Housing compounds and campuses receive parcels faster than staff can walk them to the doors. Site operators want a small driverless delivery vehicle. Staff load it with about fifty small parcels, it drives to a building among pedestrians, and each recipient takes out a parcel from the pavement. It stands unattended, so the load must stay locked, yet staff with a key must reach it when the power has failed.

The maker builds light electric utility vehicles in short runs and sells through dealers, whose mechanics have ordinary hand tools. It has no large press, and a small team of fitters assembles every vehicle.

The driving kit is fixed. It includes two spinning lidars, 94 mm across, 100 mm high and 0.8 kg each, held by one central M6 screw and a dowel. They need a clear view over the vehicle.

| Need | Target or limit |
|---|---|
| Yearly volume | 300 |
| Payload | 100 kg |
| Cargo room | at least 0.5 m³ |
| Largest parcel, at every level | 300 × 250 × 200 mm |
| Mass, empty | at most 250 kg |
| Length × width × height, shut | at most 2,400 × 1,000 × 1,600 mm |
| Room needed beside it to open | at most 300 mm |
| Reach to the farthest parcel | at most 500 mm |
| Supply and running time | 48 V; 6.5 h at a mean of 615 W |
| Top speed | at least 18 km/h |
| Ramps, to start and to park on | 15% |
| Turning radius, outer corner | at most 4 m |
| Speed humps | 40 mm high |
| Stop from 18 km/h | within 5 m |
| Force of a powered door on a person | at most 150 N |
| Weather | rain, full sun, −5 to 35 °C |
| Battery change | two people, no tools, no lift |

**Design reasoning**

I size everything at the brief's limits: 250 kg empty plus 100 kg of load, so 350 kg or 3,430 N, about 860 N a wheel. A 15% ramp pulls back with 510 N, and rolling adds some 50 N. A stop from 5 m/s within 5 m asks for 2.5 m/s², which is 875 N at the tyres.

**Opening within 300 mm**

The 500 mm reach settles the plan. A body about 900 wide that opens on one side only would put the far parcels 900 mm away. So I open both sides and stand a divider along the middle, 446 mm from the outer skin. Two leaves a side cover the cargo space, each about 780 long.

Hinged at its end, such a leaf would sweep 780 mm of pavement. A sliding leaf stays close, but needs a track along a curved side, above the wheel arch and in the dirt. I choose swing-plug doors: two arms, 220 mm between pivots, carry the leaf out and along while a guide arm keeps it parallel. It comes out 220 at mid-swing and rests 96 out and 418 along.

The two stainless arms sit on one shaft, 378 apart in height. A leaf of about 6 kg has its weight some 90 mm from the pins at the arms' ends, so each arm takes 59 × 0.09 / 0.378 = 14 N sideways. The geared motor gives 10 N m. On a 15% slope the leaf asks for about 2 N m.

The seals need more. Each leaf covers 1.93 m of seal at 40 N/m, 77 N in all. I limit the motor to 6 N m near the shut end for the sake of hands, which leaves 6 / 0.22 = 27 N. So the arms only bring the leaf to its seal, and a motor-driven hook latch pulls it in by 6 mm and locks it. It could draw with 200 N, so the body controller limits it to 100. A keyed handle on the tail frees all four latches and the battery drawer through five Bowden cables, without current.

A shelf on each side at 870 halves the height. Above it 240 mm is clear over at least 305 mm of length before the guide arm. Below it 258 mm remains under the latches' cables.

With nothing between the front and rear bays of one side, a recipient could reach a neighbour's parcel. So walls of 1.2 mm sheet part them at mid-length, one under the shelf and one over it, with a head piece that comes in from above and ends just under the roof. The gaps left for cables and shelf are at most 40 mm wide. Four screws free the lower wall, which is then laid down to open the floor hatch that it crosses.

**Weight low, battery out to the kerb**

The battery goes between the axles, under the cargo floor. In the nose it would load the steered wheels and take the driving computer's room. Sixteen 80 Ah iron-phosphate cells give 51.2 × 80 = 4,096 Wh, or 6.7 h at 615 W. They hang in a drawer that runs 770 mm out to the left. Two thumb screws come out, and the pack lifts off by a handle at each end. The cells alone weigh 26 kg, which makes it a two-person lift.

Above lies a deck for inverter, converters and body controller, reached through hatches in the cargo floor. Two steel rails, 30 × 50 × 2, carry it all. With 350 kg spread along them, the moment between the axles is 356 N m. Shared by two sections of about 3,900 mm³ that is 46 MPa, or 137 MPa on a 3 g bump, in S355. The cargo frame is 25 mm aluminium tube, bolted on with M8 screws.

**Ramps, turns and humps**

Hub motors would free the space behind, but each would need 56 N m at a crawl, an inverter and a parking brake. One 1.5 kW motor on a bought 12:1 reducer with differential needs one of each. At 3,200 rpm and on 400 mm tyres it gives 20 km/h; a 14:1 ratio would give only 17. The ramp needs 560 N × 0.2 m = 112 N m, against a peak of 130. The spring-applied brake on the motor holds 16 × 12 = 192 N m, or 960 N at the tyres, within the reducer's 200 N m.

Behind, a rigid axle hangs on two links that meet in a ball joint. In front, a rigid axle under a frame-mounted rack would steer itself over humps, so I use double wishbones in a boxed cradle. The rack's 42 mm on a 95 mm arm turns the outer wheel 26° and the inner one 30°. The steering motor's rated 11 N m on a 15 mm pinion radius push with 730 N, or 35 N m a wheel. I estimate 15 N m to turn a standing tyre. Hydraulic calipers work on all four wheels, each of which must give 44 N m.

**Skins without a press**

Pressed panels are out. Laid up by hand, they would take the fitters' time. At 300 a year I thermoform ASA, 3 mm thick, for sides, doors and roof, and polycarbonate for face and tail. This asks for draft, 4° in the door recess and 8° round the sides, and for generous radii. Both side panels come off one tool, turned end for end, and the fascia serves nose and tail.

Plastic grows more than the frame. From the middle of the roof to its end, 895 mm × 72 × 10⁻⁶ × 45 K = 2.9 mm. So the covers sit on 6 mm dabs of elastic adhesive, and each end of the roof has a 5 mm gap over a lapped seal. The side panels are fixed at mid length and slide elsewhere, in 9 mm holes on M5 screws.

Brackets and trays are laser-cut and folded. Frame tubes are sawn and welded in jigs, and bearing seats are cut after welding. Hubs are turned and knuckles milled from 7075. Motors, reducer, dampers, brake calipers, latches, slides and sensors are bought.

**Wires and order of building**

The doors carry no wires. Brake hoses and motor leads cross to the frame in free loops. Lidar and camera leads come down inside the roof turrets and outside the cargo walls.

The chassis is welded and coated, then takes steering, front suspension, the rear axle built on a bench, battery and deck. The cargo frame, its sheets, the roof and the turrets follow. Face and tail arrive as finished units, then side panels, wheels and doors. A mechanic reaches the power electronics through the cargo floor, the door motors from the wheel arches, and the driving computer only with the face off. Pressed-in wheel bearings and ball joints ask for more than hand tools, so dealers must be given pullers or ready-fitted spares.

**Check against the brief**

The model below lacks two things that this list asks for: 100 Ah cells with all that holds them, and a differential that locks when parked. Its release waits for both, and for what stays open below.

- Payload: the rails take a 3 g bump at 137 of 355 MPa. Not shown are their welds under repeated bumps, and the 25 kg for which I rate each shelf; both must be worked out.
- Cargo room: too close to call. It is 0.59 m³ gross, about 0.51 less the room in which the doors' arms swing, and just over 0.50 less the closed corners and the walls at mid-length. It must be measured. Largest parcel: met above and below the shelf, with its 250 mm side across the bay. The shut arms leave only 253 there.
- Mass: the pieces add up to about 229 kg, or 235 with the 100 Ah cells asked for below. Their larger case and the differential's lock come on top, so it must be weighed before I call it met.
- Size: met at about 2,130 × 895 × 1,445, over stop button, handles and lidars.
- Room beside it: met for the doors, 220; the battery drawer needs 770 on the left. Reach: met, 446 straight in and 500 at most. An open leaf hides the last 317 mm of a bay, so its far corner would lie √(446² + 317²) = 547 away. On both levels a slanted sheet, bolted to the divider, therefore closes off what lies beyond 500, about 91 × 59 mm in each of the four corners; that takes 0.006 m³.
- Running time: 6.7 h with new cells, but only if drained to the last, so not shown; missed with aged ones: at 80% capacity it falls to 5.3 h. So it needs 100 Ah cells, which keep 6.7 h even then and weigh 6 kg more. The larger case, drawer and hatch that they ask for have still to be laid out. How much of that is left at −5 °C, and above the battery manager's cut-off, must be tested; under 6.5 h, the cells must grow again.
- Speed: met, 20 km/h.
- Ramp: met for starting, but only on peak torque; the rated 50 N m carries about 6% without a time limit. Missed for parking on ice: the parking brake acts through the differential, so it holds only as well as the rear tyre with less grip, and the vehicle could roll away. It needs a differential that locks when parked, whose lock, actuator and wiring have still to be worked out; whether one gripping tyre then holds 510 N must be tested.
- Turning: met, 3.3 to 3.5 m.
- Humps: not settled. The steering gear hangs 90 above the road, and 55 with the springs closed, which leaves 15 over a hump for the tyres' squash. That must be measured, and the gear raised if it touches. It is also the most exposed piece.
- Stopping distance: to be tested.
- Door force: within the limit by my sums. Over the last 6 mm the latch could draw with 200 N, which would miss it. Limited to 100 N, it makes 100 + 27 = 127 N with the arms and still beats the seals' 77 N. Before that I expect at most 80 N on a hand, still to be tested. The force on a hand and the closing of the seals must both be measured, also in frost, which stiffens the seals.
- Weather: to be tested. The roof seal takes gaps down to 2 mm, which a black roof reaches at about 66 °C. In full sun at 35 °C black plastic gets hotter than that, so the roof is white.
- Opening without power: drawn, since the handle frees the latches and a push of 70 N slips a door motor's clutch; the pull on five cables at once must be tested. Battery change: without tools, but the lift is unproven. The inner handle comes up only 40 mm from the body, so two people must still try it, also with the larger cells, 32 kg of them and their case; if hands catch, the slides must run further.
- Lidars: nothing stands above them, and each hides only a few degrees from the other.

Some weak spots stay open. Open leaves stand 150 mm past nose and tail; the buyer must say if that will do. About a dozen parcels share each bay, within reach of all its recipients, so each parcel needs a locked box, not in the model yet, unless the buyer waives it. The boxes' walls would take the cargo room below 0.5 m³ and add mass, so the body would have to grow and be weighed again. A rear tyre at full roll comes within 4.5 mm of its liner, which must move if a trial shows rubbing. The door liners' bond is thin and must be tested against prying, and many short screws depend on thread locker, to be proved by shaking.

design.py (build123d, millimetres) builds the pieces and their assembly, and ends with product, the parts list, where each made piece names the folder of its shop programs. Its other words: bodies: what moves as one, the first standing still; joins: how the copies of a body hold; joints: a tree, each at 0 in the pose drawn; stops: copies that meet at the end of a range; loops: pins that close a linkage; couples: gears, screws, belts and cables; rolls: how it runs on the floor; springs: their two ends; cables: drawn only; order: each copy with the way it comes from, and how far; show: about six seconds of the product at work; along: threaded on before the wire is fixed; bends: pressed aside as the other moves; carries: the load of its use; yearly: how many are made in a year; spec: the ratings, loads, sizes and flows of such a product; drives: what moves each axis; tools: tool points with their payload. Part 1 of 6:

FILE: design.py
"""Cabless four-wheel parcel robot with four swing-plug doors. It drives toward -y; +x is its left side."""
import contextlib
import functools
import math
from collections import defaultdict

from build123d import *


# ================================================================ sizes
LENGTH, WIDTH, HEIGHT = 2100, 900, 1445
AXLE_Y, WHEEL_X = 660, 372  # half wheelbase, half track
TYRE_D, TYRE_W, RIM_D, RIM_W, RIM_LIP = 400, 100, 254, 63.5, 14  # 100/70-10 on a 10 x 2.50 rim
AXLE_Z = TYRE_D / 2
CLEAR = {3: 3.4, 4: 4.5, 5: 5.5, 6: 6.6, 8: 9, 10: 10.2}  # clearance holes; the M10 pivot bolts fit closely
PITCH = {3: 0.5, 4: 0.7, 5: 0.8, 6: 1, 8: 1.25, 10: 1.5, 12: 1.75, 16: 2}
PLAY, TIGHT, BOND, SEAT = 0.05, 0.012, 0.1, 0.25  # off a shaft that runs; on a bearing's seat; under a bonded piece; on a hole for a bonded stem
FORK_PLAY = 0.3  # between the cheeks of a welded fork and what goes into it
PAD_L, PAD_W, PAD_T = 40, 20, 6  # dabs of elastic adhesive: in the sun the roof grows 2.2 at its last ones, and shears them by a third
RIVET_NUT_D, RIVET_NUT_HEAD, RIVET_NUT_L, CLINCH = 7, 9, 12, {3: 4.2, 5: 6.4}  # M5 threads in tubes; holes for clinch nuts and standoffs
GASKET_T, GASKET_GAP, GASKET_W = 3, 2, 12  # foam under the battery lid and the lidars' necks: free, squeezed, wide; twice as thick under the turrets

# ---- skin; the tail repeats the nose
SKIN, LINER, VISOR_T = 3, 2, 1.5  # formed walls; the face is a tinted visor on a black mask
GAP, SEAM = 4, 1.5  # round the doors; between fixed covers
# Centre line of the band, from under the black nose to the middle of the white roof: (y, z)
BAND = [(-840, 146), (-920, 153), (-985, 180), (-1028, 240), (-1046, 330), (-1050, 480), (-1045, 690), (-1024, 900), (-998, 1040),
        (-960, 1130), (-895, 1182), (-790, 1205), (-600, 1212), (-300, 1215), (0, 1216)]
BAND_HALF, BAND_CROWN, BAND_SHOULDER = 355, 30, 55  # the band falls back toward its edges by crown and shoulder
ROOF_FALL, BAND_LOW = 0.06, 250  # share of that fall on the roof; the height that doesn't fall
EDGE_X, EDGE_Z, EDGE_LEAN = 364, 150, 2  # the plane in which band and silver side meet
RIM_PROUD, RIM_DRAFT, RIM_R = 4, 8, 15
FACE_SEAM_Z, ROOF_SEAM_Y, CHIN_Y, ROOF_HALF = 690, 900, 880, 325
ROOF_GAP, ROOF_LAP, ROOF_LAP_T, ROOF_BULB_WALL, ROOF_BULB_BITE = 5, 12, 2, 0.8, 0.5  # each end of the roof moves out by 2.9 in the sun and in by 1.6 in frost, on a lapped seal
# Section of the side at mid length: (z, x)
FLANK = [(120, 414), (220, 433), (330, 443), (450, 446), (600, 444), (800, 437), (1000, 425), (1090, 416), (1125, 408), (1165, 393), (1250, 352)]
FLANK_HALF, FLANK_CROWN, FLANK_SHOULDER = 970, 8, 64  # the side falls back toward its ends by crown and shoulder
ARCH_R, ARCH_LIP, ARCH_LIP_TURN, ARCH_LIP_ENDS, ARCH_RUN_OUT, SILL_X = 240, 14, 55, (-6, 174), 24, 433  # the edge of a wheel arch rolls in; angles from the sill
DOOR_END_Y, DOOR_FOOT_Y, DOOR_LOW_Z, DOOR_KNEE_Z, DOOR_CORNER, DOOR_TUCK = 785, 375, 390, 562, 70, 3.5
JAMB_X, DOOR_X, HEADER_Z, HEADER_LEAN, HEADER_R = 378, 386, 1080, 23, 15  # door recess and inner face of the door; both lean in above HEADER_Z
RECESS_DRAFT, RECESS_R, RECESS_EDGE, LINER_DRAFT, LINER_HEM, LINER_TOP, LINER_R = 4, 17, 10, 10, 12, 1160, 9
TUB_TOP, TUB_TOP_DRAFT, DOOR_CLIP_Z, DOOR_CLIP = 1182, 35, 1165, 22  # top wall of a door's inner tub; clipped corner of its skin
OPENING_Y, OPENING_LOW, OPENING_TOP, OPENING_R = 680, 542, 1110, 30
HATCH_Y, HATCH_LOW, HATCH_TOP, HATCH_R, HATCH_GAP, FINGER_SLOT = 200, 172, 339, 8, 2, (100, 22, 300)  # battery hatch in the left sill
LAMP_OUT, LAMP_TOP_IN, LAMP_LOW_IN, LAMP_TOP, LAMP_LOW, LAMP_R = 338, 251, 239, 488, 278, 18
LAMP_TWIN, LAMP_W, LAMP_SLOT, GUIDE_T = 25, 16, 8, 3
EYE_X, EYE_Z, EYE_W, EYE_H, EYE_LEAN, EYE_DEPTH = 131, 893, 72, 66, 7.5, 12
SONAR_X, SONAR_Z, SONAR_D, LOW_CAMERA_Z, LOW_CAMERA_D = 169, 361, 20, 517, 18
MARKER_Y, MARKER_Z, MARKER_STEM = 828, 514, 16
HANDLE_Y, HANDLE_Z, HANDLE_L, HANDLE_W, HANDLE_H, HANDLE_PITCH = 75, 1000, 70, 22, 22, 26
SCREEN_W, SCREEN_H, SCREEN_GAP, STOP_Z, STOP_HOLE, SWITCH_PITCH = 240, 160, 1.2, 745, 22.5, 80  # touch screen, key switch, stop button, hand release and charge inlet on the tail
LIDAR_Y, LIDAR_D, LIDAR_H, NECK_D, NECK_WAIST, NECK_H, SPIGOT_D = 765, 94, 100, 85, 75, 22, 72
PLINTH_Z, PLINTH_LEDGE, PLINTH_DRAFT, PLINTH_R, TURRET_TOP, TURRET_R, TURRET_WALL = 1220, 6, 20, 12, 1330, 18, 2.5
# Turret: (z, half width at the outer and at the inner end, outer end, inner end, corner radius)
TURRET = [(PLINTH_Z, 168, 120, 862, 480, 66), (1275, 146, 112, 850, 548, 58), (TURRET_TOP, 118, 100, 834, 650, 50)]
CAMERA_Z, CAMERA_Y, CAMERA_HOLE, PANE_D, PANE_T = 1278, 740, 22, 30, 1
SCOOP, SCOOP_Z, SCOOP_DRAFT, SCOOP_R = [(112, 708), (130, 480)], PLINTH_Z + 18, 6, 8  # the hollow in each side of a turret's tail: its back wall as (x, y), its floor
ROOF_WINDOW = (200, 200, 730)  # under the turret: width, length, y

# ---- wheel ends, as x from the middle of the robot
BEARING_X, BEARING_D, BEARING_BORE, FRONT_BEARING_W, REAR_BEARING_W, SHOULDER_D = 338, 52, 25, 37, 15, 44
KNUCKLE_BORE = BEARING_D - 0.03  # aluminium lets go of a bearing as it warms
CARRIER_T, CARRIER_PCD, CARRIER_D, CALIPER_AT = 6, 66, 84, (72, 24)
DISC_X, DISC_D, DISC_T, DISC_PCD = 358, 170, 3.8, 48  # ground from 4
HUB_FACE_X, HUB_D, HUB_T, HUB_BOSS, HUB_NOSE, HUB_SPIGOT, HUB_END_X = 392, 124, 14, 62, 32, 56, 397
HUB_WINDOW, HUB_WINDOW_PCD = 22, 92
WHEEL_PCD, WHEEL_T, SHAFT_D, SHAFT_END_X, SHAFT_THREAD = 100, 8, 20, 420, 16
COVER_D, COVER_T, CAP_D, CAP_H = 282, 1.2, 100, 7
KEY_6, KEY_5 = (6, 28, 3.5, 2.8), (5, 25, 3, 2.3)  # DIN 6885 A: width, length, depth in shaft, depth in hub
HUB_KEY_X, DIFF_KEY_X, SHAFT_START_X = 372, 31, 10

# ---- chassis
RAIL_X, RAIL_Y, RAIL_Z, RAIL_W, RAIL_H, TUBE_WALL, TUBE_R = 130, 905, 350, 30, 50, 2, 3
RAIL_TOP = RAIL_Z + RAIL_H
BEAM_L, BEAM_WALL, RADAR_PITCH = 480, 1.5, 60
END_STAY_T, END_STAY_SCREWS, END_STAY_PAD_Y = 2, (165, 190), 888  # two stays tie the ends of a side panel to the chassis, and a rail its skirt
SKIRT_RAIL_T, SKIRT_SCREW_X, SKIRT_PADS, SKIRT_PAD_Z = 1.5, 350, (224, 370), 188
MOUNT_L, MOUNT_W, MOUNT_T, MOUNT_BOLT_X, CRUSH_SLEEVE_D, CABLE_WAY = 380, 36, 2, 175, 16, (196, 76, 14)
MOUNT_GUSSET_X, MOUNT_GUSSET_L, MOUNT_GUSSET_HOLE = RAIL_X + 10, 60, 30  # they take the body's weight in braking
CRADLE_GAP, CRADLE_T, CRADLE_LOW = 126, 4, 132  # the two plates that carry the wishbones
WEB_T, WEB_FOOT, WEB_HOLE = 2, (86, CRADLE_LOW + 4), 70  # the two webs that close them to a box
TOW_T, TOW_Y, TOW_HOLE = 5, 810, 25
LOWER_PIVOT, LOWER_BALL, UPPER_PIVOT, UPPER_BALL = (110, 150), (312, 124), (140, 288), (290, 276)  # (x, z)
WISHBONE_T, WISHBONE_W, WISHBONE_TUBE, WISHBONE_BOSS, SLEEVE_D, END_FLOAT = 6, 112, 22, 22, 14, 0.2
BALL_D, BALL_CASE, BALL_REACH, BALL_STUD, BALL_SHANK = 19, 25, 22, 15, 38  # M12 ball joints
KNUCKLE_X, KNUCKLE_W, KNUCKLE_BOLT_Y = 276, 92, 35
KNUCKLE_H = UPPER_BALL[1] - LOWER_BALL[1] - 2 * BALL_REACH
STEER_BAR, STEER_T, STEER_ARM, STEER_X = 20, 15, 95, 287  # lock: 30 degrees inside, 26 outside; dead centre lies 12 of the rack beyond it at full droop
RACK_Y, RACK_Z, RACK_D, RACK_TEETH, RACK_TRAVEL = STEER_ARM - AXLE_Y, 187, 20, 23, 42
MODULE, PINION_TEETH, BACKLASH, PINION_W, PINION_SEAT, PINION_BEARING, GEAR_SHAFT = 1.5, 20, 0.1, 20, 17, (35, 10), 14
PINION_OFF = RACK_D / 2 - MODULE + MODULE * PINION_TEETH / 2  # from the rack's axis
BOX_L, BOX_H, BOX_BACK, BOX_LUG, BOX_LUG_T, BOX_BORE = 110, 42, 52, 26, 10, 23  # rack housing
COLLAR_D, COLLAR_L, RACK_BUSH_L, BELLOWS_FOLDS, BELLOWS_WALL = 34, 10, 15, 5, 2  # a rack bush's collar carries the bellows
RACK_L = BOX_L + 2 * (COLLAR_L + RACK_TRAVEL)
BOX_BOLTS, BOX_SCREWS, SENSOR_PITCH = [(x, 35) for x in (-40, 0, 40)], [(x, y) for x in (-40, 40) for y in (20, 42)], 52
STEER_GEAR_H = 76
MAGNET_D, MAGNET_H, MAGNET_SEAT, SENSOR_GAP, SENSOR_H = 6, 3, 6.05, 1.5, 26
HOLDER_D, HOLDER_H, HOLDER_STEM = 12, 11, 5  # it keeps the magnet 8 clear of the pinion's steel
DAMPER_L, DAMPER_EYE, DAMPER_SEATS, FRONT_STROKE, REAR_STROKE, SPRING_D = 240, 20, (75, 215), 19, 35, 53
FRONT_SPRING, REAR_SPRING = (7.5, 7, 162), (6, 9, 177)  # wire, active coils, free length; it stands as drawn with half its payload
LUG_T, LUG_L, LUG_H, FRONT_LUG_AT, FRONT_TOP_X, REAR_LUG_X, REAR_TOP_X = 4, 90, 22, 108, 185, 260, 215
LUG_Y = (DAMPER_EYE + FORK_PLAY + LUG_T) / 2
AXLE_TUBE, AXLE_WALL, GEARBOX_X, AXLE_FLANGE_D, AXLE_FLANGE_T, AXLE_PCD, HOUSING_D, HOUSING_L = 50, 2, 50, 108, 6, 86, 80, 30
LAYSHAFT_OFF, MOTOR_OFF, GEAR_RATIO, MOTOR_D, MOTOR_L, MOTOR_PCD, MOTOR_SPIGOT = 78, 136, 12, 110, 140, 130, (50, 3)
BRAKE_D, BRAKE_L, BRAKE_PCD, BRAKE_DISC_D, GEAR_W, DOWEL = 130, 55, 112, 95, 21, (8, 16)
LINK, LINK_ANGLE, LINK_X, LINK_L, NOSE_Y, POST, LATERAL_Y = 30, 30, 220, 370, 270, 25, 565
ROD_D, ROD_THREAD = 14, 28
CASE_X, CASE_Y, CASE_Z, CASE_T = (-260, 365), 168, (179, 330), 2  # battery case
CELL, CELL_PITCH, CELL_X, CELL_POLES, CELL_POLE_H, BUS_T, BUS_W = (52, 148, 112), 53, -168, 100, 4, 1.5, 20
SEPARATOR_T, CELL_LINER_T, LUG_REACH, LUG_BARREL, CONE_WASHER = 1.5, 0.5, 28, 10, (14, 1.5)  # the foam between the cells is squeezed to 1
END_PLATE, END_PLATE_T, END_PLATE_SCREW, TIE_Y, TIE_Z, TIE_L = (328, 104), 2.5, 16, 156, (208, 258), 450  # two plates and four rods clamp the cells
GRIP_D, GRIP_PITCH, GRIP_H, GRIP_Z = 10, 100, 30, 296  # a handle at each end of the case
PACK_PINS, PACK_PIN_Z, PACK_PIN_L, PACK_LEAN, PACK_LIFT = (-238, 300), 296, 10, 30, 18  # the case hangs by four pins in leaning slots of the drawer's sides, whose mouths they reach after that lift; from there it goes straight up
CLAMP_AT, CLAMP_SCREW_L, CLAMP_PLAY, BOSS_D, BOSS_STEM = (335, 300), 16, 0.2, 16, (12, 15)  # two M6 thumb screws clamp it to those sides, as (x, z)
DRAWER_T, DRAWER_Z, DRAWER_TOP, HATCH_PADS = 3, (246, 280), 316, (240, (225, 300))
DRAWER_Y = CASE_Y + PACK_PIN_L - 0.5
SLIDE_L, SLIDE_TRAVEL, SLIDE_H, SLIDE_T, SLIDE_Z, SLIDE_SCREWS = 700, 770, 43, 20, 262, (-200, 50, 300)
HANGER_X, HANGER_LOW, HANGER_T, HANGER_FLANGE, TRAY_T, TRAY_SCREWS = 400, 168, 2, 28, 1.2, (-280, 0, 280)
HANGER_Y, HANGER_GUSSET = DRAWER_Y + SLIDE_T, (70, 110)
BOLT_AT, BOLT_D, BOLT_STROKE, BOLT_SCREWS = (-275, 298), 12, 8, [(-18, 26), (18, 26)]  # the drawer's lock, as (x, z) on the front hanger
PLUG_BODY, BOBBIN_D, BOBBIN_H, BOBBIN_STUD, STOP_FLANGE = 20, 15, 10, 10, 14  # the socket floats on two rubber bobbins
SOCKET_X = CASE_X[0] - 2 * PLUG_BODY - 1
DRAWER_STOP_X = SOCKET_X - BOBBIN_H
PLUG_Y, PLUG_PITCH, PLUG_HOLE, STOP_WINDOWS, LID_SCREW_Y = -70, 56, 30, (-150, 10, 55, 100, 145), 120
DECK_X, DECK_Y, DECK_T, DECK_SCREW_Y = 320, 245, 2, 225
# Bought units: size, and middle on the deck, the battery case or a bulkhead
ON_DECK = {"Inverter": ((180, 130, 60), (0, 140)), "Converter 24 V": ((160, 90, 45), (0, -20)), "Converter 12 V": ((160, 90, 45), (0, -150)),
           "Contactor": ((120, 60, 70), (-240, 160)), "Backup battery": ((98, 150, 94), (-240, 0)), "Steering driver": ((110, 80, 35), (-240, -160)),
           "Brake actuator": ((90, 200, 85), (240, -110))}
IN_CASE = {"Battery manager": ((100, 150, 28), (308, 60)), "Main fuse": ((90, 36, 36), (308, -90))}
ON_BULKHEAD = {"large": ((280, 190, 70), (0, 735)), "small": ((130, 80, 32), (122, 985)), "speaker": ((70, 70, 36), (-150, 575))}
UNIT_INSET, UNIT_SOCKET = 15, 14  # their two screws stand so far in from opposite corners; a socket stands out at each end
COWL, COWL_SCREW, FAN_D, FAN_H, HOSE_D, HOSE_END_Z = (280, 160, 14), (134, 60), 110, 56, 50, 260  # the computer's fan blows its heat out under the nose
BOARD_AT, BOARD, BOARD_HOLES, BOARD_T, BOARD_R, BOARD_HOLE, STANDOFF = (235, 125), (110, 150), (98, 138), 1.6, 3, 3.2, 10
HOOD, HOOD_DRAFT, HOOD_R, HOOD_FLANGE, HOOD_SCREWS = (126, 168, 38), 5, 6, (148, 208), (90, 194)  # the inside of its cover
# Plugs of the body controller: one of each kind for every corner, and four single ones
CORNER_PLUGS, SINGLE_PLUGS, PLUG_H = {"angle": (29, 69), "door": (46, 52), "lock": (46, 31), "lamp": (46, 11)}, {"supply": (-14, -67), "bus": (14, -67), "drawer": (14, 67), "stop": (-14, 67)}, 7
LAMP_PLUGS, LOOM_Z = [(48, 0), (48, 16)], 482

# ---- upper frame and cargo space
TUBE, FRAME_Z, FRAME_Y, FRAME_TOP, HOOP_R, CROSS_Y = 25, 510, 737, 1172, 110, 290
FRAME_X = JAMB_X - SKIN - TUBE / 2
HOOP_Y = FRAME_Y - TUBE / 2
FLOOR_T, WALL_T, DIVIDER_T, SHELF_T, FLANGE = 2, 1.5, 0.8, 1.2, 24
FLOOR_Z = FRAME_Z + TUBE
STRINGER_X, FLOOR_HATCH_X, FLOOR_HATCH_Y, FLOOR_LAP = -TUBE / 2, 28, 275, 20
SPINE_X, CANT_X, CANT_Z, FORMER_T, RIB_X, RIB_W = (TUBE + DIVIDER_T) / 2, 298, 1146, 2.5, 195, 50
SHELF_X, SHELF_Z, SHELF_LIP, SHELF_RAIL_W, SHELF_RAIL_Y, SHELF_END_SCREWS, LOCK_Z = 325, 870, 40, 20, 630, (160, 300), 848
LOCK_X = SHELF_X + SHELF_RAIL_W
CORNER_SHEET, CORNER_SHEET_H, CORNER_SHEET_Z, CORNER_SHEET_SCREW = (59, 91), 270, (692, 1007), 90  # behind them a parcel would lie more than 500 from a recipient
# Walls between the front and rear bays; they stand just beside mid length, to leave room for the shelves' bolts
BAY_WALL_Y, BAY_WALL_X, BAY_WALL_FOOT, BAY_WALL_SCREWS_X, BAY_WALL_BOLTS = 8, 368, 32, (90, 300), ((600, 790), (920, 1080))
BAY_WALL_TOP, BAY_WALL_WAY, WALL_HEAD, WALL_HEAD_SCREWS = 1118, (286, 316, 794), ((28, 262), (1096, 1200)), [(80, 1107), (210, 1107)]
SILL_SCREWS, POST_SCREWS, HEADER_SCREWS, HEADER_SCREW_Z = range(-600, 601, 200), (610, 810, 1000), (-400, 0, 400), 1136
FLOOR_SCREWS, SPINE_SCREWS, WALL_SCREWS_X, WALL_SCREWS_Z = (-500, -230, 230, 500), (-500, 0, 500), (-120, 120), (700, 950)
RIB_LEGS, RIB_LEG_H, RIB_FOOT, RIB_SCREW = (590, 1095), 36, 32, 21
FASCIA_PADS, COVER_PADS, ROOF_PADS, PAD_INSET, ROOF_FORMER_T = (300, 480, 645), (740, 990, 1085), range(-660, 661, 220), 18, 1.5
STAY_Y, STAY_W, STAY_T, STAY_FLANGE, STAY_SCREW_X, ANTENNA_Y, ANTENNA_D, ANTENNA_H = 700, 96, 1.5, 26, 38, 648, 44, 14
PLATE_T, PLATE_SCREW_X, PLATE_SCREW_Y, PLATE_CABLE, MAST_D, MAST_BORE, MAST_PCD, LIDAR_CABLE_X, LIDAR_DOWEL_X = 6, 62, 620, (38, 768, 24), 42, 20, 31, 30.5, -32
CAMERA_BRACKET_T, CAMERA_FRONT_Y, CAMERA_SIDE_X, CAMERA_PITCH = 2, 805, 88, 18
DISPLAY, DISPLAY_PITCH, CARRIER_SHEET, CARRIER_H, CARRIER_SCREW = (344, 80, 14), 200, 1.5, 100, (34, 17)
LAMP_BOARD, LAMP_HOLES, LAMP_BOARD_T, LAMP_BACK, LAMP_TURN, LAMP_MID_X, LAMP_BRACKET_T, LAMP_BRACKET_H = (116, 236), (50, 120), 2.4, 42, 22, 284, 1.5, 140
ARCH_LINER_R, ARCH_LINER_T, ARCH_LINER_X, ARCH_SPACERS, SPACER_D = 252, 1, (260, 418, 376), [(274, 615), (274, 700), (338, 701)], 12
ARCH_LINER_TOP, ARCH_LINER_FLAT = 258, 95  # over the axle, and half as long; with one damper closed and the other open a rear tyre rises to 253.5
SEAL_W, SEAL_H, SEAL_WALL, SEAL_OFF = 10, 12, 1.5, 1  # hollow, so that it folds under 40 N a metre
MEETING_SEAL, EAVES_SEAL, EAVES_SEAL_X = (5.5, 6), 22, 311  # foam, each squeezed by a quarter to a third
CENTRE_SEAL_W, CENTRE_SEAL_H, CENTRE_SEAL_LAP, CENTRE_SEAL_BULB, CENTRE_SEAL_PLUG, CENTRE_SEAL_Z = 27, 14, 1.5, 16, 28, (520, 1132)  # flocked, and hollow but for its ends: one slides past the other with 5 N
SLIP_HOLE, SLIP_WASHER = 9, (15, 1)  # a side panel grows 1.5 at each end

# ---- doors
ARM_L, ARM_SWING, ARM_PIVOT, ARM_Z, ARM_T, ARM_W, ARM_EYE = 220, 154, (335, 650), 562, 12, 18, 22
TOP_ARM_Z, BEARER_SCREWS = 940, (982, 1018)  # a second arm on the same shaft keeps the door upright
ARM_LEVELS, BEARER_Z = (ARM_Z, TOP_ARM_Z), TOP_ARM_Z + ARM_T + 2
PIN_D, PIN_L, PIN_THREAD, PIN_BUSH = 10, 16, 8, 12  # ISO 7379
ARM_BOW = [(18, 78), (150, 56)]  # the gooseneck leaves a finger 25 to the jamb and its seal
GUIDE_PIVOT, GUIDE_Z, GUIDE_SLOT = (CANT_X - TUBE, 330), 1082, 6  # the guide arm holds the door on a lever of 62 shut and 84 open
GUSSET_T, PIVOT_TUBE_D, DOOR_GEAR_H, DOOR_GEAR_SCREWS = 5, 28, 38, [(0, -30), (0, 30), (-30, 0)]
BRACKET_T, BRACKET_R, BRACKET_H, BRACKET_SCREW, ARM_BRACKET_W, GUIDE_BRACKET_W = 3, 6, 36, 24, 80, 124
BEARER_T, BEARER_R, SHAFT_TOP = 5, 8, 13
STIFFENER_T, STIFFENER_W, STIFFENER_H, STIFFENER_Z, DOOR_RAIL_W, DOOR_RAIL_END = 1.5, 80, 20, (470, 1075), 36, 44  # the frame inside a door
DOOR_SENSOR_D, DOOR_SENSOR_H, DOOR_SENSOR_FOOT, DOOR_SENSOR_SCREWS = 24, 19, 3, [(-7, -22), (7, -22)]  # on top of a door's shaft
# Latch on the shelf's rail and striker on the door. They lie in line with the arms' pins, where the seals' push has its middle
LOCK_Y = ARM_PIVOT[1] - ARM_L
LATCH_X, LATCH_REACH, LATCH_H, LATCH_SCREW, HOOK_T, HOOK_W, HOOK_DRAW, HOOK_TURN = 357, 10, 40, 33, 5, 6, 6, 80
LATCH_TAIL, RELEASE_BAR, RELEASE_AT, RELEASE_TRAVEL, RELEASE_BEND = 75, (6, 8), (5, -56), 10, 40  # a slider in the latch's tail frees the hook by hand
STRIKER_D, STRIKER_H, STRIKER_PLATE, STRIKER_PITCH = 6, 24, (52, 38, 3), 32
BUFFERS = [(738, 1052), (100, 518)]  # as (y, z)
SHAFT_FLAT, GROMMET, LARGE_GROMMET = 5, (6, 4), (8, 5)  # grommets: hole and bore


# ================================================================ helpers
X, Y, Z = Vector(1, 0, 0), Vector(0, 1, 0), Vector(0, 0, 1)
BASE = (Align.CENTER, Align.CENTER, Align.MIN)
SIDES = (1, -1)


def tan(degrees):
    return math.tan(math.radians(degrees))


def sin(degrees):
    return math.sin(math.radians(degrees))


def cos(degrees):
    return math.cos(math.radians(degrees))


def circle(d, count, start=0):
    """Even places on a circle."""
    return [(d / 2 * cos(start + 360 * k / count), d / 2 * sin(start + 360 * k / count)) for k in range(count)]


def corners(length, width):
    return [(a * length / 2, b * width / 2) for a in SIDES for b in SIDES]


def both(half):
    """An outline that is the same on both sides of the x axis."""
    return [*half, *[(x, -y, *corner) for x, y, *corner in half[::-1] if y]]


def outline(points, radius=0):
    """A polygon; its corners take the radius, or their own third number."""
    turn = sum(a[0] * b[1] - a[1] * b[0] for a, b in zip(points, [*points[1:], points[0]]))
    with BuildSketch() as sketch:
        Polygon(*[p[:2] for p in (points if turn > 0 else points[::-1])], align=None)
        for x, y, *own in points:
            if r := (own or [radius])[0]:
                fillet(sketch.vertices().sort_by_distance((x, y, 0))[0], r)
    return sketch.face()


def stroke(points, width, radius):
    """A band with round ends along a line with rounded corners."""
    with BuildSketch() as sketch:
        with BuildLine() as line:
            FilletPolyline(*points, radius=radius)
        add(Face(line.wire().offset_2d(width / 2)))
    face = sketch.face()
    return face if face.normal_at().Z > 0 else -face


def bend_radius(t):
    return t if t < 2.5 else 1.5 * t


def folded(path, t, radius=None):
    """Section of a folded sheet: one face follows the path, the metal lies to its left."""
    ways = [(Vector(b) - Vector(a)).normalized() for a, b in zip(path, path[1:])]
    left = [Z.cross(way) for way in ways]
    other = [Vector(p) + (a + b) * t / (1 + a.dot(b)) for p, a, b in zip(path, [left[0], *left], [*left, left[-1]])]
    outer = [a.cross(b).Z > 0 for a, b in zip(ways, ways[1:])]
    near, far = ([0, *((radius or bend_radius(t)) + t * (out == side) for out in outer), 0] for side in (True, False))
    return outline([(*p, r) for p, r in zip(path, near)] + [(p.X, p.Y, r) for p, r in zip(other, far)][::-1])


def pull(face, plane, start, end, mode=Mode.ADD):
    """Extrudes a face, drawn on the plane, from start to end along its normal."""
    extrude(plane.offset(start) * face, amount=end - start, dir=plane.z_dir, mode=mode)


def turn(*profile, mode=Mode.ADD):
    """Revolves a profile of (r, z) about z; a third number chamfers that corner."""
    points = []
    for before, (r, z, *edge), after in zip(profile[-1:] + profile, profile, profile[1:] + profile):
        here = Vector(r, z)
        points += [here + (Vector(p[:2]) - here).normalized() * edge[0] for p in (before, after)] if edge else [here]
    revolve(Plane.XZ * outline([(p.X, p.Y) for p in points]), axis=Axis.Z, mode=mode)


def rod(d, start, way, length, mode=Mode.ADD):
    add(Solid.make_cylinder(d / 2, length, Plane(start, z_dir=way)), mode=mode)


def block(xs, ys, zs, mode=Mode.ADD):
    add(Solid.make_box(xs[1] - xs[0], ys[1] - ys[0], zs[1] - zs[0], Plane((xs[0], ys[0], zs[0]))), mode=mode)


def drill(d, spots, way=Z, depth=20):
    """Holes from each spot along way. A tapped hole is drawn at its thread's diameter."""
    add([Solid.make_cylinder(d / 2, depth, Plane(Vector(spot), z_dir=way)) for spot in spots], mode=Mode.SUBTRACT)


def tap_drill(d):
    return round(d - PITCH[d] + 0.01, 1)


def tap(d, spots, way, depth):
    """Blind tapped holes: the thread, and the tap drill three pitches deeper, with its point."""
    core, deep = tap_drill(d), depth + 3 * PITCH[d]
    drill(d, spots, way, depth)
    drill(core, spots, way, deep)
    add([Solid.make_cone(core / 2, 0, core / 2 / tan(70), Plane(Vector(spot) + way * deep, z_dir=way)) for spot in spots], mode=Mode.SUBTRACT)


def rivet_nut_holes(holes):
    """Countersunk holes through one wall of a tube, each given as (place, way in)."""
    for spot, way in holes:
        drill(RIVET_NUT_D, [spot], way, 2 * TUBE_WALL)
        add(Solid.make_cone(RIVET_NUT_HEAD / 2, RIVET_NUT_D / 2, (RIVET_NUT_HEAD - RIVET_NUT_D) / 2, Plane(spot, z_dir=way)), mode=Mode.SUBTRACT)


def tube_section(w, h, wall=TUBE_WALL):
    with BuildSketch() as section:
        RectangleRounded(w, h, TUBE_R)
        RectangleRounded(w - 2 * wall, h - 2 * wall, TUBE_R - wall, mode=Mode.SUBTRACT)
    return section.face()


def keyseat(key, d, z):
    """A keyway on the +x side of a shaft along z."""
    with BuildSketch() as slot:
        with Locations((0, z)):
            SlotOverall(key[1], key[0], rotation=90)
    pull(slot.face(), Plane.YZ, d / 2 - key[2], d, Mode.SUBTRACT)


def keyed_bore(key, d, zs):
    rod(d, (0, 0, zs[0]), Z, zs[1] - zs[0], Mode.SUBTRACT)
    block((0, d / 2 + key[3]), (-key[0] / 2, key[0] / 2), zs, Mode.SUBTRACT)


def mirrored(piece, plane):
    with BuildPart() as other:
        add(piece)
        mirror(about=plane, mode=Mode.REPLACE)
    return other.part


# ================================================================ skin
def edge_x(z):
    """Where band and side meet at this height."""
    return EDGE_X - (z - EDGE_Z) * tan(EDGE_LEAN)


SIDE = Plane((edge_x(0), 0, 0), x_dir=(0, 1, 0), z_dir=(cos(EDGE_LEAN), 0, sin(EDGE_LEAN)))  # the side pieces are formed square to it


def spline(points):
    return Edge.make_spline([Vector(p) for p in points], parameters=list(range(len(points))))


def closed(curve, *corners):
    """A curve closed by straight lines through the corners."""
    way = [curve @ 1, *corners, curve @ 0]
    return Wire([curve, *(Edge.make_line(a, b) for a, b in zip(way, way[1:]))])


def stations(points, count):
    """Even places along a spline through the points, each with its direction."""
    curve = Edge.make_spline([Vector(p) for p in points])
    return [(curve @ (k / count), curve % (k / count)) for k in range(count + 1)]


@functools.cache
def band_line():
    return stations([(0, y, z) for y, z in BAND + [(-y, z) for y, z in BAND[-2::-1]]], 100)


def band_point(x, k, inset=0):
    """Station k of the band's section at x, and inset under its surface."""
    (p, way), u, high = band_line()[k], x / BAND_HALF, BAND[-1][1] - BAND_LOW
    fall = BAND_CROWN * u ** 2 + BAND_SHOULDER * u ** 6
    rate = (2 * BAND_CROWN * u + 6 * BAND_SHOULDER * u ** 5) / BAND_HALF
    back = Vector(0, -p.Y / (LENGTH / 2), -ROOF_FALL * (p.Z - BAND_LOW) / high)
    way = Vector(0, way.Y * (1 - fall / (LENGTH / 2)), way.Z * (1 - ROOF_FALL * fall / high)).normalized()
    inward = Vector(0, way.Z, -way.Y)
    return Vector(x, p.Y, p.Z) + back * fall + inward * inset * math.hypot(1, rate * back.dot(inward))


@functools.cache
def band(inset=0):
    """The body between the sides: face, roof and tail."""
    return Solid.make_loft([closed(spline([band_point(x, k, inset) for k in range(len(band_line()))])) for x in range(-400, 401, 25)])


@functools.cache
def flank(inset=0):
    """All that lies under the crowned surface of the left side."""
    line, sections = stations([(x, 0, z) for z, x in FLANK], 40), []
    for y in range(-1020, 1021, 60):
        u = y / FLANK_HALF
        rate = (2 * FLANK_CROWN * u + 8 * FLANK_SHOULDER * u ** 7) / FLANK_HALF
        fall = FLANK_CROWN * u ** 2 + FLANK_SHOULDER * u ** 8
        curve = spline([(p.X - fall - inset * math.hypot(1 / way.Z, rate), y, p.Z) for p, way in line])
        sections.append(closed(curve, (150, y, FLANK[-1][0]), (150, y, FLANK[0][0])))
    return Solid.make_loft(sections)


@functools.cache
def rim(inset=0):
    """The drafted outline of the left side, which follows the edge of the band."""
    line = [SIDE.to_local_coords(band_point(edge_x(band_point(BAND_HALF, k).Z), k)) for k in range(len(band_line()))]
    line = stations([(p.X, p.Y, 0) for p in line], 100)
    sections = []
    for w in (-50, 130):
        under = inset / cos(RIM_DRAFT) + w * tan(RIM_DRAFT) - RIM_PROUD
        sections.append(closed(spline([SIDE.from_local_coords(p + Vector(way.Y * under, -way.X * under, w)) for p, way in line])))
    return Solid.make_loft(sections, ruled=True)


@functools.cache
def side_body(inset=0, ease=0):
    """The left side as one solid, doors shut."""
    body = (flank(inset) & rim(inset)).solid()
    return body.fillet(RIM_R - inset + ease, max(body.faces(), key=lambda face: face.center().X).edges())


def spot_on(solid, start, way):
    """The plane that touches the solid where a ray meets it, with its x axis level."""
    point, normal = min(solid.find_intersection_points(Axis(start, way)), key=lambda hit: (hit[0] - Vector(start)).length)
    return Plane(point, x_dir=Z.cross(normal), z_dir=normal)


@functools.cache
def on_face(x, z):
    return spot_on(band(), (x, -LENGTH, z), Y)


@functools.cache
def on_flank(y, z):
    return spot_on(flank(), (WIDTH, y, z), -X)


def eye_plane():
    """The plane of the eyes, leaning back with the face."""
    return Plane((0, on_face(EYE_X, EYE_Z).origin.Y, EYE_Z), x_dir=X, z_dir=(0, -cos(EYE_LEAN), sin(EYE_LEAN)))


def on_header(y, z):
    return Plane((JAMB_X - (z - HEADER_Z) * tan(HEADER_LEAN), y, z), x_dir=Y, z_dir=(cos(HEADER_LEAN), 0, sin(HEADER_LEAN)))


def pierce(d, planes, reach=8):
    """Holes square through a formed wall."""
    add([Solid.make_cylinder(d / 2, 2 * reach, Plane(plane.origin + plane.z_dir * reach, z_dir=-plane.z_dir)) for plane in planes], mode=Mode.SUBTRACT)


def rounded(width, height, radius, x=0, y=0):
    return outline([(x + a * width / 2, y + b * height / 2) for a, b in ((-1, -1), (1, -1), (1, 1), (-1, 1))], radius)


def disc(d, x=0, y=0):
    return Face(Wire.make_circle(d / 2, Plane((x, y, 0))))


def slotted(d, length, x=0, y=0, angle=0):
    with BuildSketch() as slot:
        with Locations((x, y)):
            SlotCenterToCenter(length, d, rotation=angle)
    return slot.face()


def door_line(grow=0, top=HEIGHT, inner=-GAP / 2, top_r=0, tuck=0):
    """Outline of the front door in (y, z), grown all round; with inner None it takes in both doors. Above the header its end tucks in with the recess."""
    slope = math.degrees(math.atan2(DOOR_KNEE_Z - DOOR_LOW_Z, DOOR_END_Y - DOOR_FOOT_Y))
    end, low, r = -DOOR_END_Y - grow, DOOR_LOW_Z - grow, DOOR_CORNER + grow
    half = [(end + (top - HEADER_Z) * tan(tuck), top, top_r), *[(end, HEADER_Z, 0)] * bool(tuck), (end, DOOR_KNEE_Z - grow * tan(45 - slope / 2), r), (-DOOR_FOOT_Y - grow * tan(slope / 2), low, r)]
    return outline(half + ([(-y, z, r) for y, z, r in half[::-1]] if inner is None else [(inner + grow, low, top_r), (inner + grow, top, top_r)]))


def dished(line, draft, true_x, floor_x, inset, radius):
    """A dish that opens outboard by its draft, on a floor that leans in at the header; line(grow, out) is its outline so far outboard of true_x."""
    x, knee = floor_x - inset, HEADER_Z - inset * tan(HEADER_LEAN / 2)
    floor = [(x, 0), (WIDTH, 0), (WIDTH, HEIGHT), (x - (HEIGHT - knee) * tan(HEADER_LEAN), HEIGHT), (x, knee, HEADER_R - inset)]
    with BuildPart() as dish:
        loft([Plane.YZ.offset(at) * line((at - true_x) * tan(draft) + inset / cos(draft), at - true_x) for at in (ROOF_HALF - 30, WIDTH / 2 + 20)], ruled=True)
        pull(outline(floor), Plane.XZ, -LENGTH, LENGTH, Mode.INTERSECT)
        floors = dish.faces().filter_by(lambda face: face.normal_at().X < -0.9 and face.center().X > ROOF_HALF - 20)
        fillet([edge for edge in floors.edges() if sum(edge in face.edges() for face in floors) == 1 and edge.center().X > ROOF_HALF - 20], radius + inset)
    return dish.part


@functools.cache
def recess(inset=0, ease=0):
    """The hollow in which the two doors of a side lie."""
    return dished(lambda grow, _: door_line(grow + GAP, inner=None), RECESS_DRAFT, WIDTH / 2 - 25, JAMB_X, inset, RECESS_R + ease)


@functools.cache
def door_tub(inset=0):
    """The inner body of a door."""
    line = lambda grow, out: door_line(grow - LINER_HEM, TUB_TOP + out * tan(TUB_TOP_DRAFT) - inset / cos(TUB_TOP_DRAFT), top_r=DOOR_CORNER / 2 + grow)
    return dished(line, LINER_DRAFT, WIDTH / 2 - 15, DOOR_X, -inset, LINER_R)


def opening_line(grow=0):
    return rounded(2 * (OPENING_Y + grow), OPENING_TOP - OPENING_LOW + 2 * grow, OPENING_R + grow, 0, (OPENING_LOW + OPENING_TOP) / 2)


def hatch_line(gap=0):
    return rounded(2 * (HATCH_Y - gap), HATCH_TOP - HATCH_LOW - 2 * gap, HATCH_R - gap, 0, (HATCH_LOW + HATCH_TOP) / 2)


def side_windows():
    """The cargo opening and the wheel arches."""
    return [Plane.YZ.offset(JAMB_X) * opening_line(), *[Plane.YZ.offset(SILL_X) * disc(2 * ARCH_R, end * AXLE_Y, AXLE_Z) for end in SIDES]]


def hatch_window():
    return Plane.YZ.offset(SILL_X) * hatch_line()


def side_screws():
    """Where the side panel is screwed to sill rail, hoops and header lugs."""
    jamb = [(y, FRAME_Z + TUBE / 2) for y in SILL_SCREWS] + [(end * HOOP_Y, z) for end in SIDES for z in POST_SCREWS]
    return [Plane((JAMB_X, y, z), z_dir=X) for y, z in jamb] + [on_header(y, HEADER_SCREW_Z) for y in HEADER_SCREWS]


def side_holes():
    """The two in the middle locate the panel; in the others it slides, under washers."""
    return [(d, [plane for plane in side_screws() if (abs(plane.origin.Y) < 1) == middle]) for d, middle in ((CLEAR[5], True), (SLIP_HOLE, False))]


def arch_groove(end, inset=0, ease=0):
    """Runs round a wheel arch. The arch is cut out in its outer flank, which stays as a rolled lip, and runs out at both ends."""
    r, sections = ARCH_LIP - inset, []
    roll = Edge.make_three_point_arc(*[(r * sin(angle), r * cos(angle)) for angle in (0, ARCH_LIP_TURN / 2, ARCH_LIP_TURN)])
    toe = roll @ 1 + roll % 1 * ARCH_LIP
    for angle in range(-18, 199, 12):
        out, from_end = Vector(0, -end * cos(angle), sin(angle)), min(angle - ARCH_LIP_ENDS[0], ARCH_LIP_ENDS[1] - angle)
        reach = ARCH_R + ease / 2 + ARCH_LIP * min(max(from_end / ARCH_RUN_OUT, 0), 1)
        spot = on_flank(end * AXLE_Y + reach * out.Y, AXLE_Z + reach * out.Z)
        inward = (spot.z_dir * out.dot(spot.z_dir) - out).normalized()
        sections.append(Plane(spot.offset(0.4 - ARCH_LIP).origin, x_dir=inward, z_dir=inward.cross(spot.z_dir)) * closed(roll, toe, (5 * ARCH_LIP, 2 * ARCH_LIP), (0, 2 * ARCH_LIP)))
    return Solid.make_loft(sections)


@functools.cache
def recessed_side(inset=0, ease=0):
    """The forming tool has its radii eased."""
    body, hollow = side_body(inset, ease), recess(inset, ease)
    with BuildPart() as side:
        add(body - hollow, clean=False)
        fillet([edge for edge in side.edges() if all(one.shell().distance_to(edge @ 0.5) < 0.01 for one in (body, hollow))], RECESS_EDGE - inset + ease)
        add([arch_groove(end, inset, ease) for end in SIDES], clean=False, mode=Mode.SUBTRACT)
    return side.part


@functools.cache
@functools.cache
def side_shell():
    with BuildPart() as panel:
        add(recessed_side() - recessed_side(SKIN), clean=False)
        split(bisect_by=SIDE)
        extrude(side_windows(), amount=90, dir=SIDE.z_dir, both=True, mode=Mode.SUBTRACT)
        for d, planes in side_holes():
            pierce(d, planes)
    return panel.part


def make_left_side_panel():
    with BuildPart() as panel:
        add(side_shell())
        extrude(hatch_window(), amount=90, dir=SIDE.z_dir, both=True, mode=Mode.SUBTRACT)
        pierce(MARKER_STEM + SEAT, [on_flank(-MARKER_Y, MARKER_Z)])
    return panel.part


def make_right_side_panel():
    """Formed on the same tool as the left one, and turned end for end."""
    with BuildPart() as panel:
        add(side_shell())
        pierce(MARKER_STEM + SEAT, [on_flank(MARKER_Y, MARKER_Z)])
    return panel.part


def finger_slot():
    return rounded(*FINGER_SLOT[:2], 10, 0, FINGER_SLOT[2])


def make_battery_hatch():
    with BuildPart() as hatch:
        pull(hatch_line(HATCH_GAP), Plane.YZ, JAMB_X, WIDTH)
        pull(finger_slot(), Plane.YZ, JAMB_X, WIDTH, Mode.SUBTRACT)
        add(flank(), mode=Mode.INTERSECT)
        add(flank(SKIN), mode=Mode.SUBTRACT)
    return hatch.part


def handle_screws():
    plane = on_flank(-HANDLE_Y, HANDLE_Z)
    return [plane.shift_origin(plane.origin + plane.x_dir * side * HANDLE_PITCH / 2) for side in SIDES]


def skin_line():
    """Its top corner is clipped, to clear the radius of the recess."""
    clip = outline([(-DOOR_END_Y, DOOR_CLIP_Z), ((HEIGHT - DOOR_CLIP_Z) * tan(DOOR_CLIP) - DOOR_END_Y, HEIGHT), (-DOOR_END_Y, HEIGHT)])
    return (door_line(top=PLINTH_Z + 10, tuck=DOOR_TUCK) - clip).face()


@functools.cache
def make_door_skin_a():
    """Front left and rear right; its top hooks over to the roof."""
    with BuildPart() as skin:
        pull(skin_line(), Plane.YZ, ROOF_HALF + GAP, WIDTH)
        add(side_body(), mode=Mode.INTERSECT)
        add(side_body(SKIN), mode=Mode.SUBTRACT)
        pierce(CLEAR[4], handle_screws())
    return skin.part


def make_door_skin_b():
    return mirrored(make_door_skin_a(), Plane.XZ)


def door_screws():
    """In the shut front door, as (y, z): two for each bracket, and two for the striker."""
    arm, guide = ARM_L - ARM_PIVOT[1], ARM_L - GUIDE_PIVOT[1]
    return ([(arm + side * (ARM_BRACKET_W / 2 - 12), z + ARM_T + 1 + BRACKET_SCREW) for z in ARM_LEVELS for side in SIDES]
            + [(guide + side * (GUIDE_BRACKET_W / 2 - 12), GUIDE_Z - 1 - BRACKET_SCREW) for side in SIDES] + [(side * STRIKER_PITCH / 2 - LOCK_Y, LOCK_Z) for side in SIDES])


def handle_ways():
    """Where a key passes the liner to the screws of the handle, as (y, z)"""
    return [(side * HANDLE_PITCH / 2 - HANDLE_Y, HANDLE_Z - 3) for side in SIDES]


def liner_line():
    return door_line(-1, LINER_TOP + LINER_HEM, top_r=LINER_R, tuck=DOOR_TUCK)


@functools.cache
def make_door_liner_a():
    """A tub whose hem is bonded into the skin."""
    with BuildPart() as liner:
        pull(liner_line(), Plane.YZ, ROOF_HALF, WIDTH)
        add(flank(SKIN + BOND), mode=Mode.INTERSECT)
        add(flank(SKIN + BOND + LINER) - door_tub(), mode=Mode.SUBTRACT)
        add(door_tub(LINER), mode=Mode.SUBTRACT)
        drill(CLEAR[5], [(DOOR_X - 1, y, z) for y, z in door_screws()], X, 5)
        drill(10, [(DOOR_X - 1, y, z) for y, z in handle_ways()], X, 5)
    return liner.part


def make_door_liner_b():
    return mirrored(make_door_liner_a(), Plane.XZ)


def face_line(low, top):
    """Outline in (x, z) of a cover between the two sides."""
    return outline([(side * (edge_x(z) - SEAM), z) for side, z in ((-1, low), (1, low), (1, top), (-1, top))])


def band_cover(line, from_y, outer=0, inner=SKIN):
    with BuildPart() as cover:
        pull(line, Plane.XZ, from_y, LENGTH)
        add(band(outer), mode=Mode.INTERSECT)
        add(band(inner), mode=Mode.SUBTRACT)
    return cover.part


def lamp_lines(side):
    """Centre lines of a bracket lamp in (x, z): the bracket, and the one that doubles its upright."""
    return [[(side * x, z) for x, z in ((out, LAMP_TOP), (LAMP_TOP_IN - twin, LAMP_TOP), (LAMP_LOW_IN - twin, LAMP_LOW), (out, LAMP_LOW))]
            for out, twin in ((LAMP_OUT, 0), (LAMP_TOP_IN + LAMP_TWIN, LAMP_TWIN))]


def lamp_slots():
    """The slots behind the light guides; bridges at the corners hold the fascia together."""
    slots = []
    for side in SIDES:
        bracket, twin = lamp_lines(side)
        for a, b in (*zip(bracket, bracket[1:]), twin[1:3]):
            a, b = Vector(a), Vector(b)
            with BuildSketch() as slot:
                with Locations((a + b) / 2):
                    SlotCenterToCenter((b - a).length - 2 * LAMP_R, LAMP_SLOT, rotation=math.degrees(math.atan2((b - a).Y, (b - a).X)))
            slots.append(slot.face())
    return slots


def fascia_line():
    return face_line(EDGE_Z - 20, FACE_SEAM_Z - SEAM / 2)


def upper_line():
    return face_line(FACE_SEAM_Z + SEAM / 2, PLINTH_Z)


def make_fascia():
    with BuildPart() as fascia:
        add(band_cover(fascia_line(), CHIN_Y))
        extrude([Plane.XZ.offset(CHIN_Y) * slot for slot in lamp_slots()], amount=LENGTH - CHIN_Y, dir=-Y, mode=Mode.SUBTRACT)
        pierce(SONAR_D + SEAT, [on_face(side * SONAR_X, SONAR_Z) for side in SIDES])
        pierce(LOW_CAMERA_D + SEAT, [on_face(0, LOW_CAMERA_Z)])
    return fascia.part


def display_window():
    return rounded(DISPLAY[0] - 4, DISPLAY[1] - 4, 8, 0, EYE_Z)


def screen_window():
    return rounded(SCREEN_W + 2 * SCREEN_GAP, SCREEN_H + 2 * SCREEN_GAP, 8, 0, EYE_Z)


def tail_holes():
    """For key switch, stop button, hand release and charge inlet."""
    return [on_face((k - 1.5) * SWITCH_PITCH, STOP_Z) for k in range(4)]


def make_face_cover():
    """One unbroken, tinted visor; the display shines through it."""
    return band_cover(upper_line(), ROOF_SEAM_Y, 0, VISOR_T)


def make_face_mask():
    """Bonded into the visor, it hides all but the display"""
    with BuildPart() as mask:
        add(band_cover(upper_line(), ROOF_SEAM_Y, VISOR_T + BOND))
        pull(display_window(), Plane.XZ, ROOF_SEAM_Y, LENGTH, Mode.SUBTRACT)
    return mask.part


def make_tail_cover():
    with BuildPart() as tail:
        add(band_cover(upper_line(), ROOF_SEAM_Y))
        pull(screen_window(), Plane.XZ, ROOF_SEAM_Y, LENGTH, Mode.SUBTRACT)
        pierce(STOP_HOLE, tail_holes())
    return tail.part

def light_guide_line(side):
    """The two brackets in one piece, with a slot between their uprights."""
    (out, top), (top_in, _), (low_in, low), _ = lamp_lines(1)[0]
    half, lean = LAMP_W / 2, (top_in - low_in) / (top - low)
    upright = lambda shift, z: low_in + shift + lean * (z - low)
    ring = [(out + half, top + half, half - 0.5), (upright(-LAMP_TWIN - half, top + half), top + half, LAMP_R + half), (upright(-LAMP_TWIN - half, low - half), low - half, LAMP_R + half),
            (out + half, low - half, half - 0.5), (out + half, low + half, half - 0.5), (upright(half, low + half), low + half, LAMP_R - half),
            (upright(half, top - half), top - half, LAMP_R - half), (out + half, top - half, half - 0.5)]
    gap = [(upright(shift, z), z) for shift, z in ((-half, top - half), (half - LAMP_TWIN, top - half), (half - LAMP_TWIN, low + half), (-half, low + half))]
    with BuildSketch() as line:
        add(outline([(side * x, z, r) for x, z, r in ring]))
        add(outline([(side * x, z) for x, z in gap], (LAMP_TWIN - LAMP_W) / 2 - 0.5), mode=Mode.SUBTRACT)
    return line.face()


@functools.cache
def make_left_light_guide():
    with BuildPart() as guide:
        pull(light_guide_line(1), Plane.XZ, CHIN_Y, LENGTH)
        add(band(-BOND - GUIDE_T), mode=Mode.INTERSECT)
        add(band(-BOND), mode=Mode.SUBTRACT)
    return guide.part


def make_right_light_guide():
    return mirrored(make_left_light_guide(), Plane.YZ)


def turret_line(row, grow=0, end=-1):
    """Plan of a turret at one of its rows."""
    _, wide, narrow, outer, inner, r = row
    taper = (wide - narrow) / (outer - inner)
    wide, narrow = wide + grow * (math.hypot(1, taper) + taper), narrow + grow * (math.hypot(1, taper) - taper)
    return outline([(-wide, end * (outer + grow)), (wide, end * (outer + grow)), (narrow, end * (inner - grow)), (-narrow, end * (inner - grow))], r + grow)


def plinth(end, inset=0):
    """The flat island on the roof on which a turret stands."""
    with BuildPart() as island:
        loft([Plane.XY.offset(z) * turret_line(TURRET[0], PLINTH_LEDGE + (PLINTH_Z - z) * tan(PLINTH_DRAFT) - inset / cos(PLINTH_DRAFT), end)
              for z in (FRAME_TOP - 10, PLINTH_Z - inset)], ruled=True)
        fillet(island.faces().sort_by(Axis.Z)[-1].edges(), PLINTH_R - inset)
    return island.part


def roof_body(inset=0):
    return band(inset).fuse(*[plinth(end, inset) for end in SIDES])


def roof_line():
    return rounded(2 * ROOF_HALF, 2 * (ROOF_SEAM_Y - ROOF_GAP), 0)


def roof_windows():
    return [rounded(*ROOF_WINDOW[:2], 20, 0, end * ROOF_WINDOW[2]) for end in SIDES]


def make_roof():
    with BuildPart() as roof:
        pull(roof_line(), Plane.XY, HEADER_Z, HEIGHT)
        add(roof_body(), mode=Mode.INTERSECT)
        add(roof_body(SKIN), mode=Mode.SUBTRACT)
        for window in roof_windows():
            pull(window, Plane.XY, HEADER_Z, HEIGHT, Mode.SUBTRACT)
    return roof.part


@functools.cache
def turret_body(inset=0):
    """The turret, carried on below its foot; each side moves in by the wall as its slope asks."""
    low, mid, top = TURRET
    sections = []
    for z in (PLINTH_Z - 20, PLINTH_Z + 20, mid[0], TURRET_TOP - 25, TURRET_TOP - inset):
        share = (z - mid[0]) / (TURRET_TOP - mid[0])
        row = [m + share * (t - b) / 2 + share ** 2 * (t + b - 2 * m) / 2 for b, m, t in zip(low, mid, top)]
        rates = [((t - b) / 2 + share * (t + b - 2 * m)) / (TURRET_TOP - mid[0]) for b, m, t in zip(low, mid, top)]
        sections.append(Plane.XY.offset(z) * turret_line([v + way * inset * math.hypot(1, rate) for v, rate, way in zip(row, rates, (0, -1, -1, -1, 1, -1))]))
    with BuildPart() as body:
        loft(sections)
        fillet(body.faces().sort_by(Axis.Z)[-1].edges(), TURRET_R - inset)
    return body.part


def scoop(side, inset=0):
    """What is taken out of one side of the tail."""
    (x0, y0), (x1, y1) = SCOOP
    sections = []
    for z in (SCOOP_Z - inset, TURRET_TOP + 10):
        grow = (z - SCOOP_Z) * tan(SCOOP_DRAFT) + inset / cos(SCOOP_DRAFT)
        corners = [(x0 - grow, -y0 - grow, 2 * SCOOP_R + grow), (x1 - grow, -y1), (2 * x1, -y1), (2 * x1, -y0 - grow)]
        sections.append(Plane.XY.offset(z) * outline([(side * x, *rest) for x, *rest in corners]))
    with BuildPart() as hollow:
        loft(sections, ruled=True)
        fillet(hollow.faces().sort_by(Axis.Z)[0].edges().filter_by(lambda edge: abs(edge.center().X) < 2 * x1 - 1 and edge.center().Y < -y1 - 1), SCOOP_R + inset)
    return hollow.part


@functools.cache
def scooped_turret(inset=0):
    with BuildPart() as body:
        add(turret_body(inset))
        for side in SIDES:
            add(cut := scoop(side, inset), mode=Mode.SUBTRACT)
            fillet([edge for edge in body.edges() if all(solid.shell().distance_to(edge @ 0.5) < 0.01 for solid in (turret_body(inset), cut))], SCOOP_R - 2 - inset)
    return body.part


def camera_spots():
    """Where the three cameras of the front turret sit on their bracket, and the ways they look."""
    return [(Vector(0, -CAMERA_FRONT_Y, CAMERA_Z), -Y), *[(Vector(side * CAMERA_SIDE_X, -CAMERA_Y, CAMERA_Z), X * side) for side in SIDES]]


def make_turret():
    """Its stay pulls it down on a gasket; the head of the lidar's mast presses another on its top."""
    with BuildPart() as turret:
        add(scooped_turret())
        add(scooped_turret(TURRET_WALL), mode=Mode.SUBTRACT)
        split(bisect_by=Plane.XY.offset(PLINTH_Z + 2 * GASKET_GAP))
        drill(SPIGOT_D + 1, [(0, -LIDAR_Y, TURRET_TOP - 10)])
        for spot, way in camera_spots():
            drill(CAMERA_HOLE, [spot], way, 80)
    return turret.part


def make_handle():
    with BuildPart() as handle:
        half = HANDLE_L / 2
        pull(outline([(-half, 0, 0), (half, 0, 0), (half - 8, HANDLE_H, 6), (12 - half, HANDLE_H, 10)]), Plane.XZ, -HANDLE_W / 2, HANDLE_W / 2)
        tap(4, [(side * HANDLE_PITCH / 2, 0) for side in SIDES], Z, 9)
    return handle.part


# ================================================================ chassis: all of it
RAIL_NUTS = [((0, end * DECK_SCREW_Y, RAIL_H / 2), -Z) for end in SIDES]


def make_rail():
    with BuildPart() as rail:
        pull(tube_section(RAIL_W, RAIL_H), Plane.XZ, -RAIL_Y, RAIL_Y)
        rivet_nut_holes(RAIL_NUTS)
    return rail.part


def make_cross_member():
    with BuildPart() as member:
        pull(tube_section(RAIL_W, RAIL_H), Plane.YZ, RAIL_W / 2 - RAIL_X, RAIL_X - RAIL_W / 2)
        drill(6, [(RAIL_X / 2, 0, -RAIL_H / 2)], Z, 4)  # vent
    return member.part


def rib_screws_x():
    return [side * (RIB_X + RIB_SCREW) for side in SIDES]


BEAM_NUTS = [((side * x, RAIL_W / 2, 0), -Y) for side in SIDES for x in END_STAY_SCREWS]


def make_bumper_beam():
    """The screws of radar and face formers bear on its front wall; their heads pass through the back one."""
    places = [*rib_screws_x(), *[side * RADAR_PITCH / 2 for side in SIDES]]
    with BuildPart() as beam:
        pull(tube_section(RAIL_W, RAIL_H, BEAM_WALL), Plane.YZ, -BEAM_L / 2, BEAM_L / 2)
        drill(CLEAR[5], [(x, -RAIL_W / 2, 0) for x in places], Y, RAIL_W / 2)
        drill(12, [(x, RAIL_W / 2, 0) for x in places], -Y, RAIL_W / 2)
        rivet_nut_holes(BEAM_NUTS)
    return beam.part


def end_stay_pad():
    """The upright face of the left front stay's tab, under its dab."""
    spot = on_flank(-END_STAY_PAD_Y, RAIL_Z + RAIL_H / 2).offset(-SKIN - PAD_T)
    return Plane(spot.origin, x_dir=Z, z_dir=(spot.z_dir.X, spot.z_dir.Y, 0))


def make_end_stay():
    """Bonded into a side panel in a jig, and screwed behind a bumper beam. It bends fore and aft as the panel grows."""
    pad = end_stay_pad()
    heel, toe = pad.origin + pad.y_dir * (-RAIL_Y - pad.origin.Y) / pad.y_dir.Y, pad.origin - pad.y_dir * (PAD_W / 2 + 2)
    with BuildPart() as stay:
        pull(folded([(END_STAY_SCREWS[0] - 12, -RAIL_Y), (heel.X, heel.Y), (toe.X, toe.Y)], END_STAY_T), Plane.XY, -PAD_L / 2 - 2, PAD_L / 2 + 2)
        drill(CLEAR[6], [(x, -RAIL_Y, 0) for x in END_STAY_SCREWS], Y, END_STAY_T)
        drill(12, [(rib_screws_x()[0], -RAIL_Y, 0)], Y, END_STAY_T)  # reaches the screw of a face former
    return stay.part


def cable_way(grow=0):
    wide, high, r = CABLE_WAY
    return rounded(wide + 2 * grow, high + 2 * grow, r + grow, 0, (FRAME_Z - RAIL_TOP) / 2)


def make_body_mount():
    high = FRAME_Z - RAIL_TOP
    with BuildPart() as mount:
        pull(folded([(MOUNT_W / 2, high), (-MOUNT_W / 2, high), (-MOUNT_W / 2, 0), (MOUNT_W / 2, 0)], MOUNT_T), Plane.YZ, -MOUNT_L / 2, MOUNT_L / 2)
        drill(CLEAR[8], [(side * MOUNT_BOLT_X, 0, high) for side in SIDES], -Z, 3)
        pull(cable_way(), Plane.XZ, 0, MOUNT_W, Mode.SUBTRACT)
        for side in SIDES:
            heel = RAIL_X + RAIL_W / 2 + 5
            pull(outline([(side * x, z) for x, z in ((heel, -1), (MOUNT_L, -1), (MOUNT_L / 2, high - 30), (heel, 12))]), Plane.XZ, -MOUNT_W, MOUNT_W, Mode.SUBTRACT)
    return mount.part
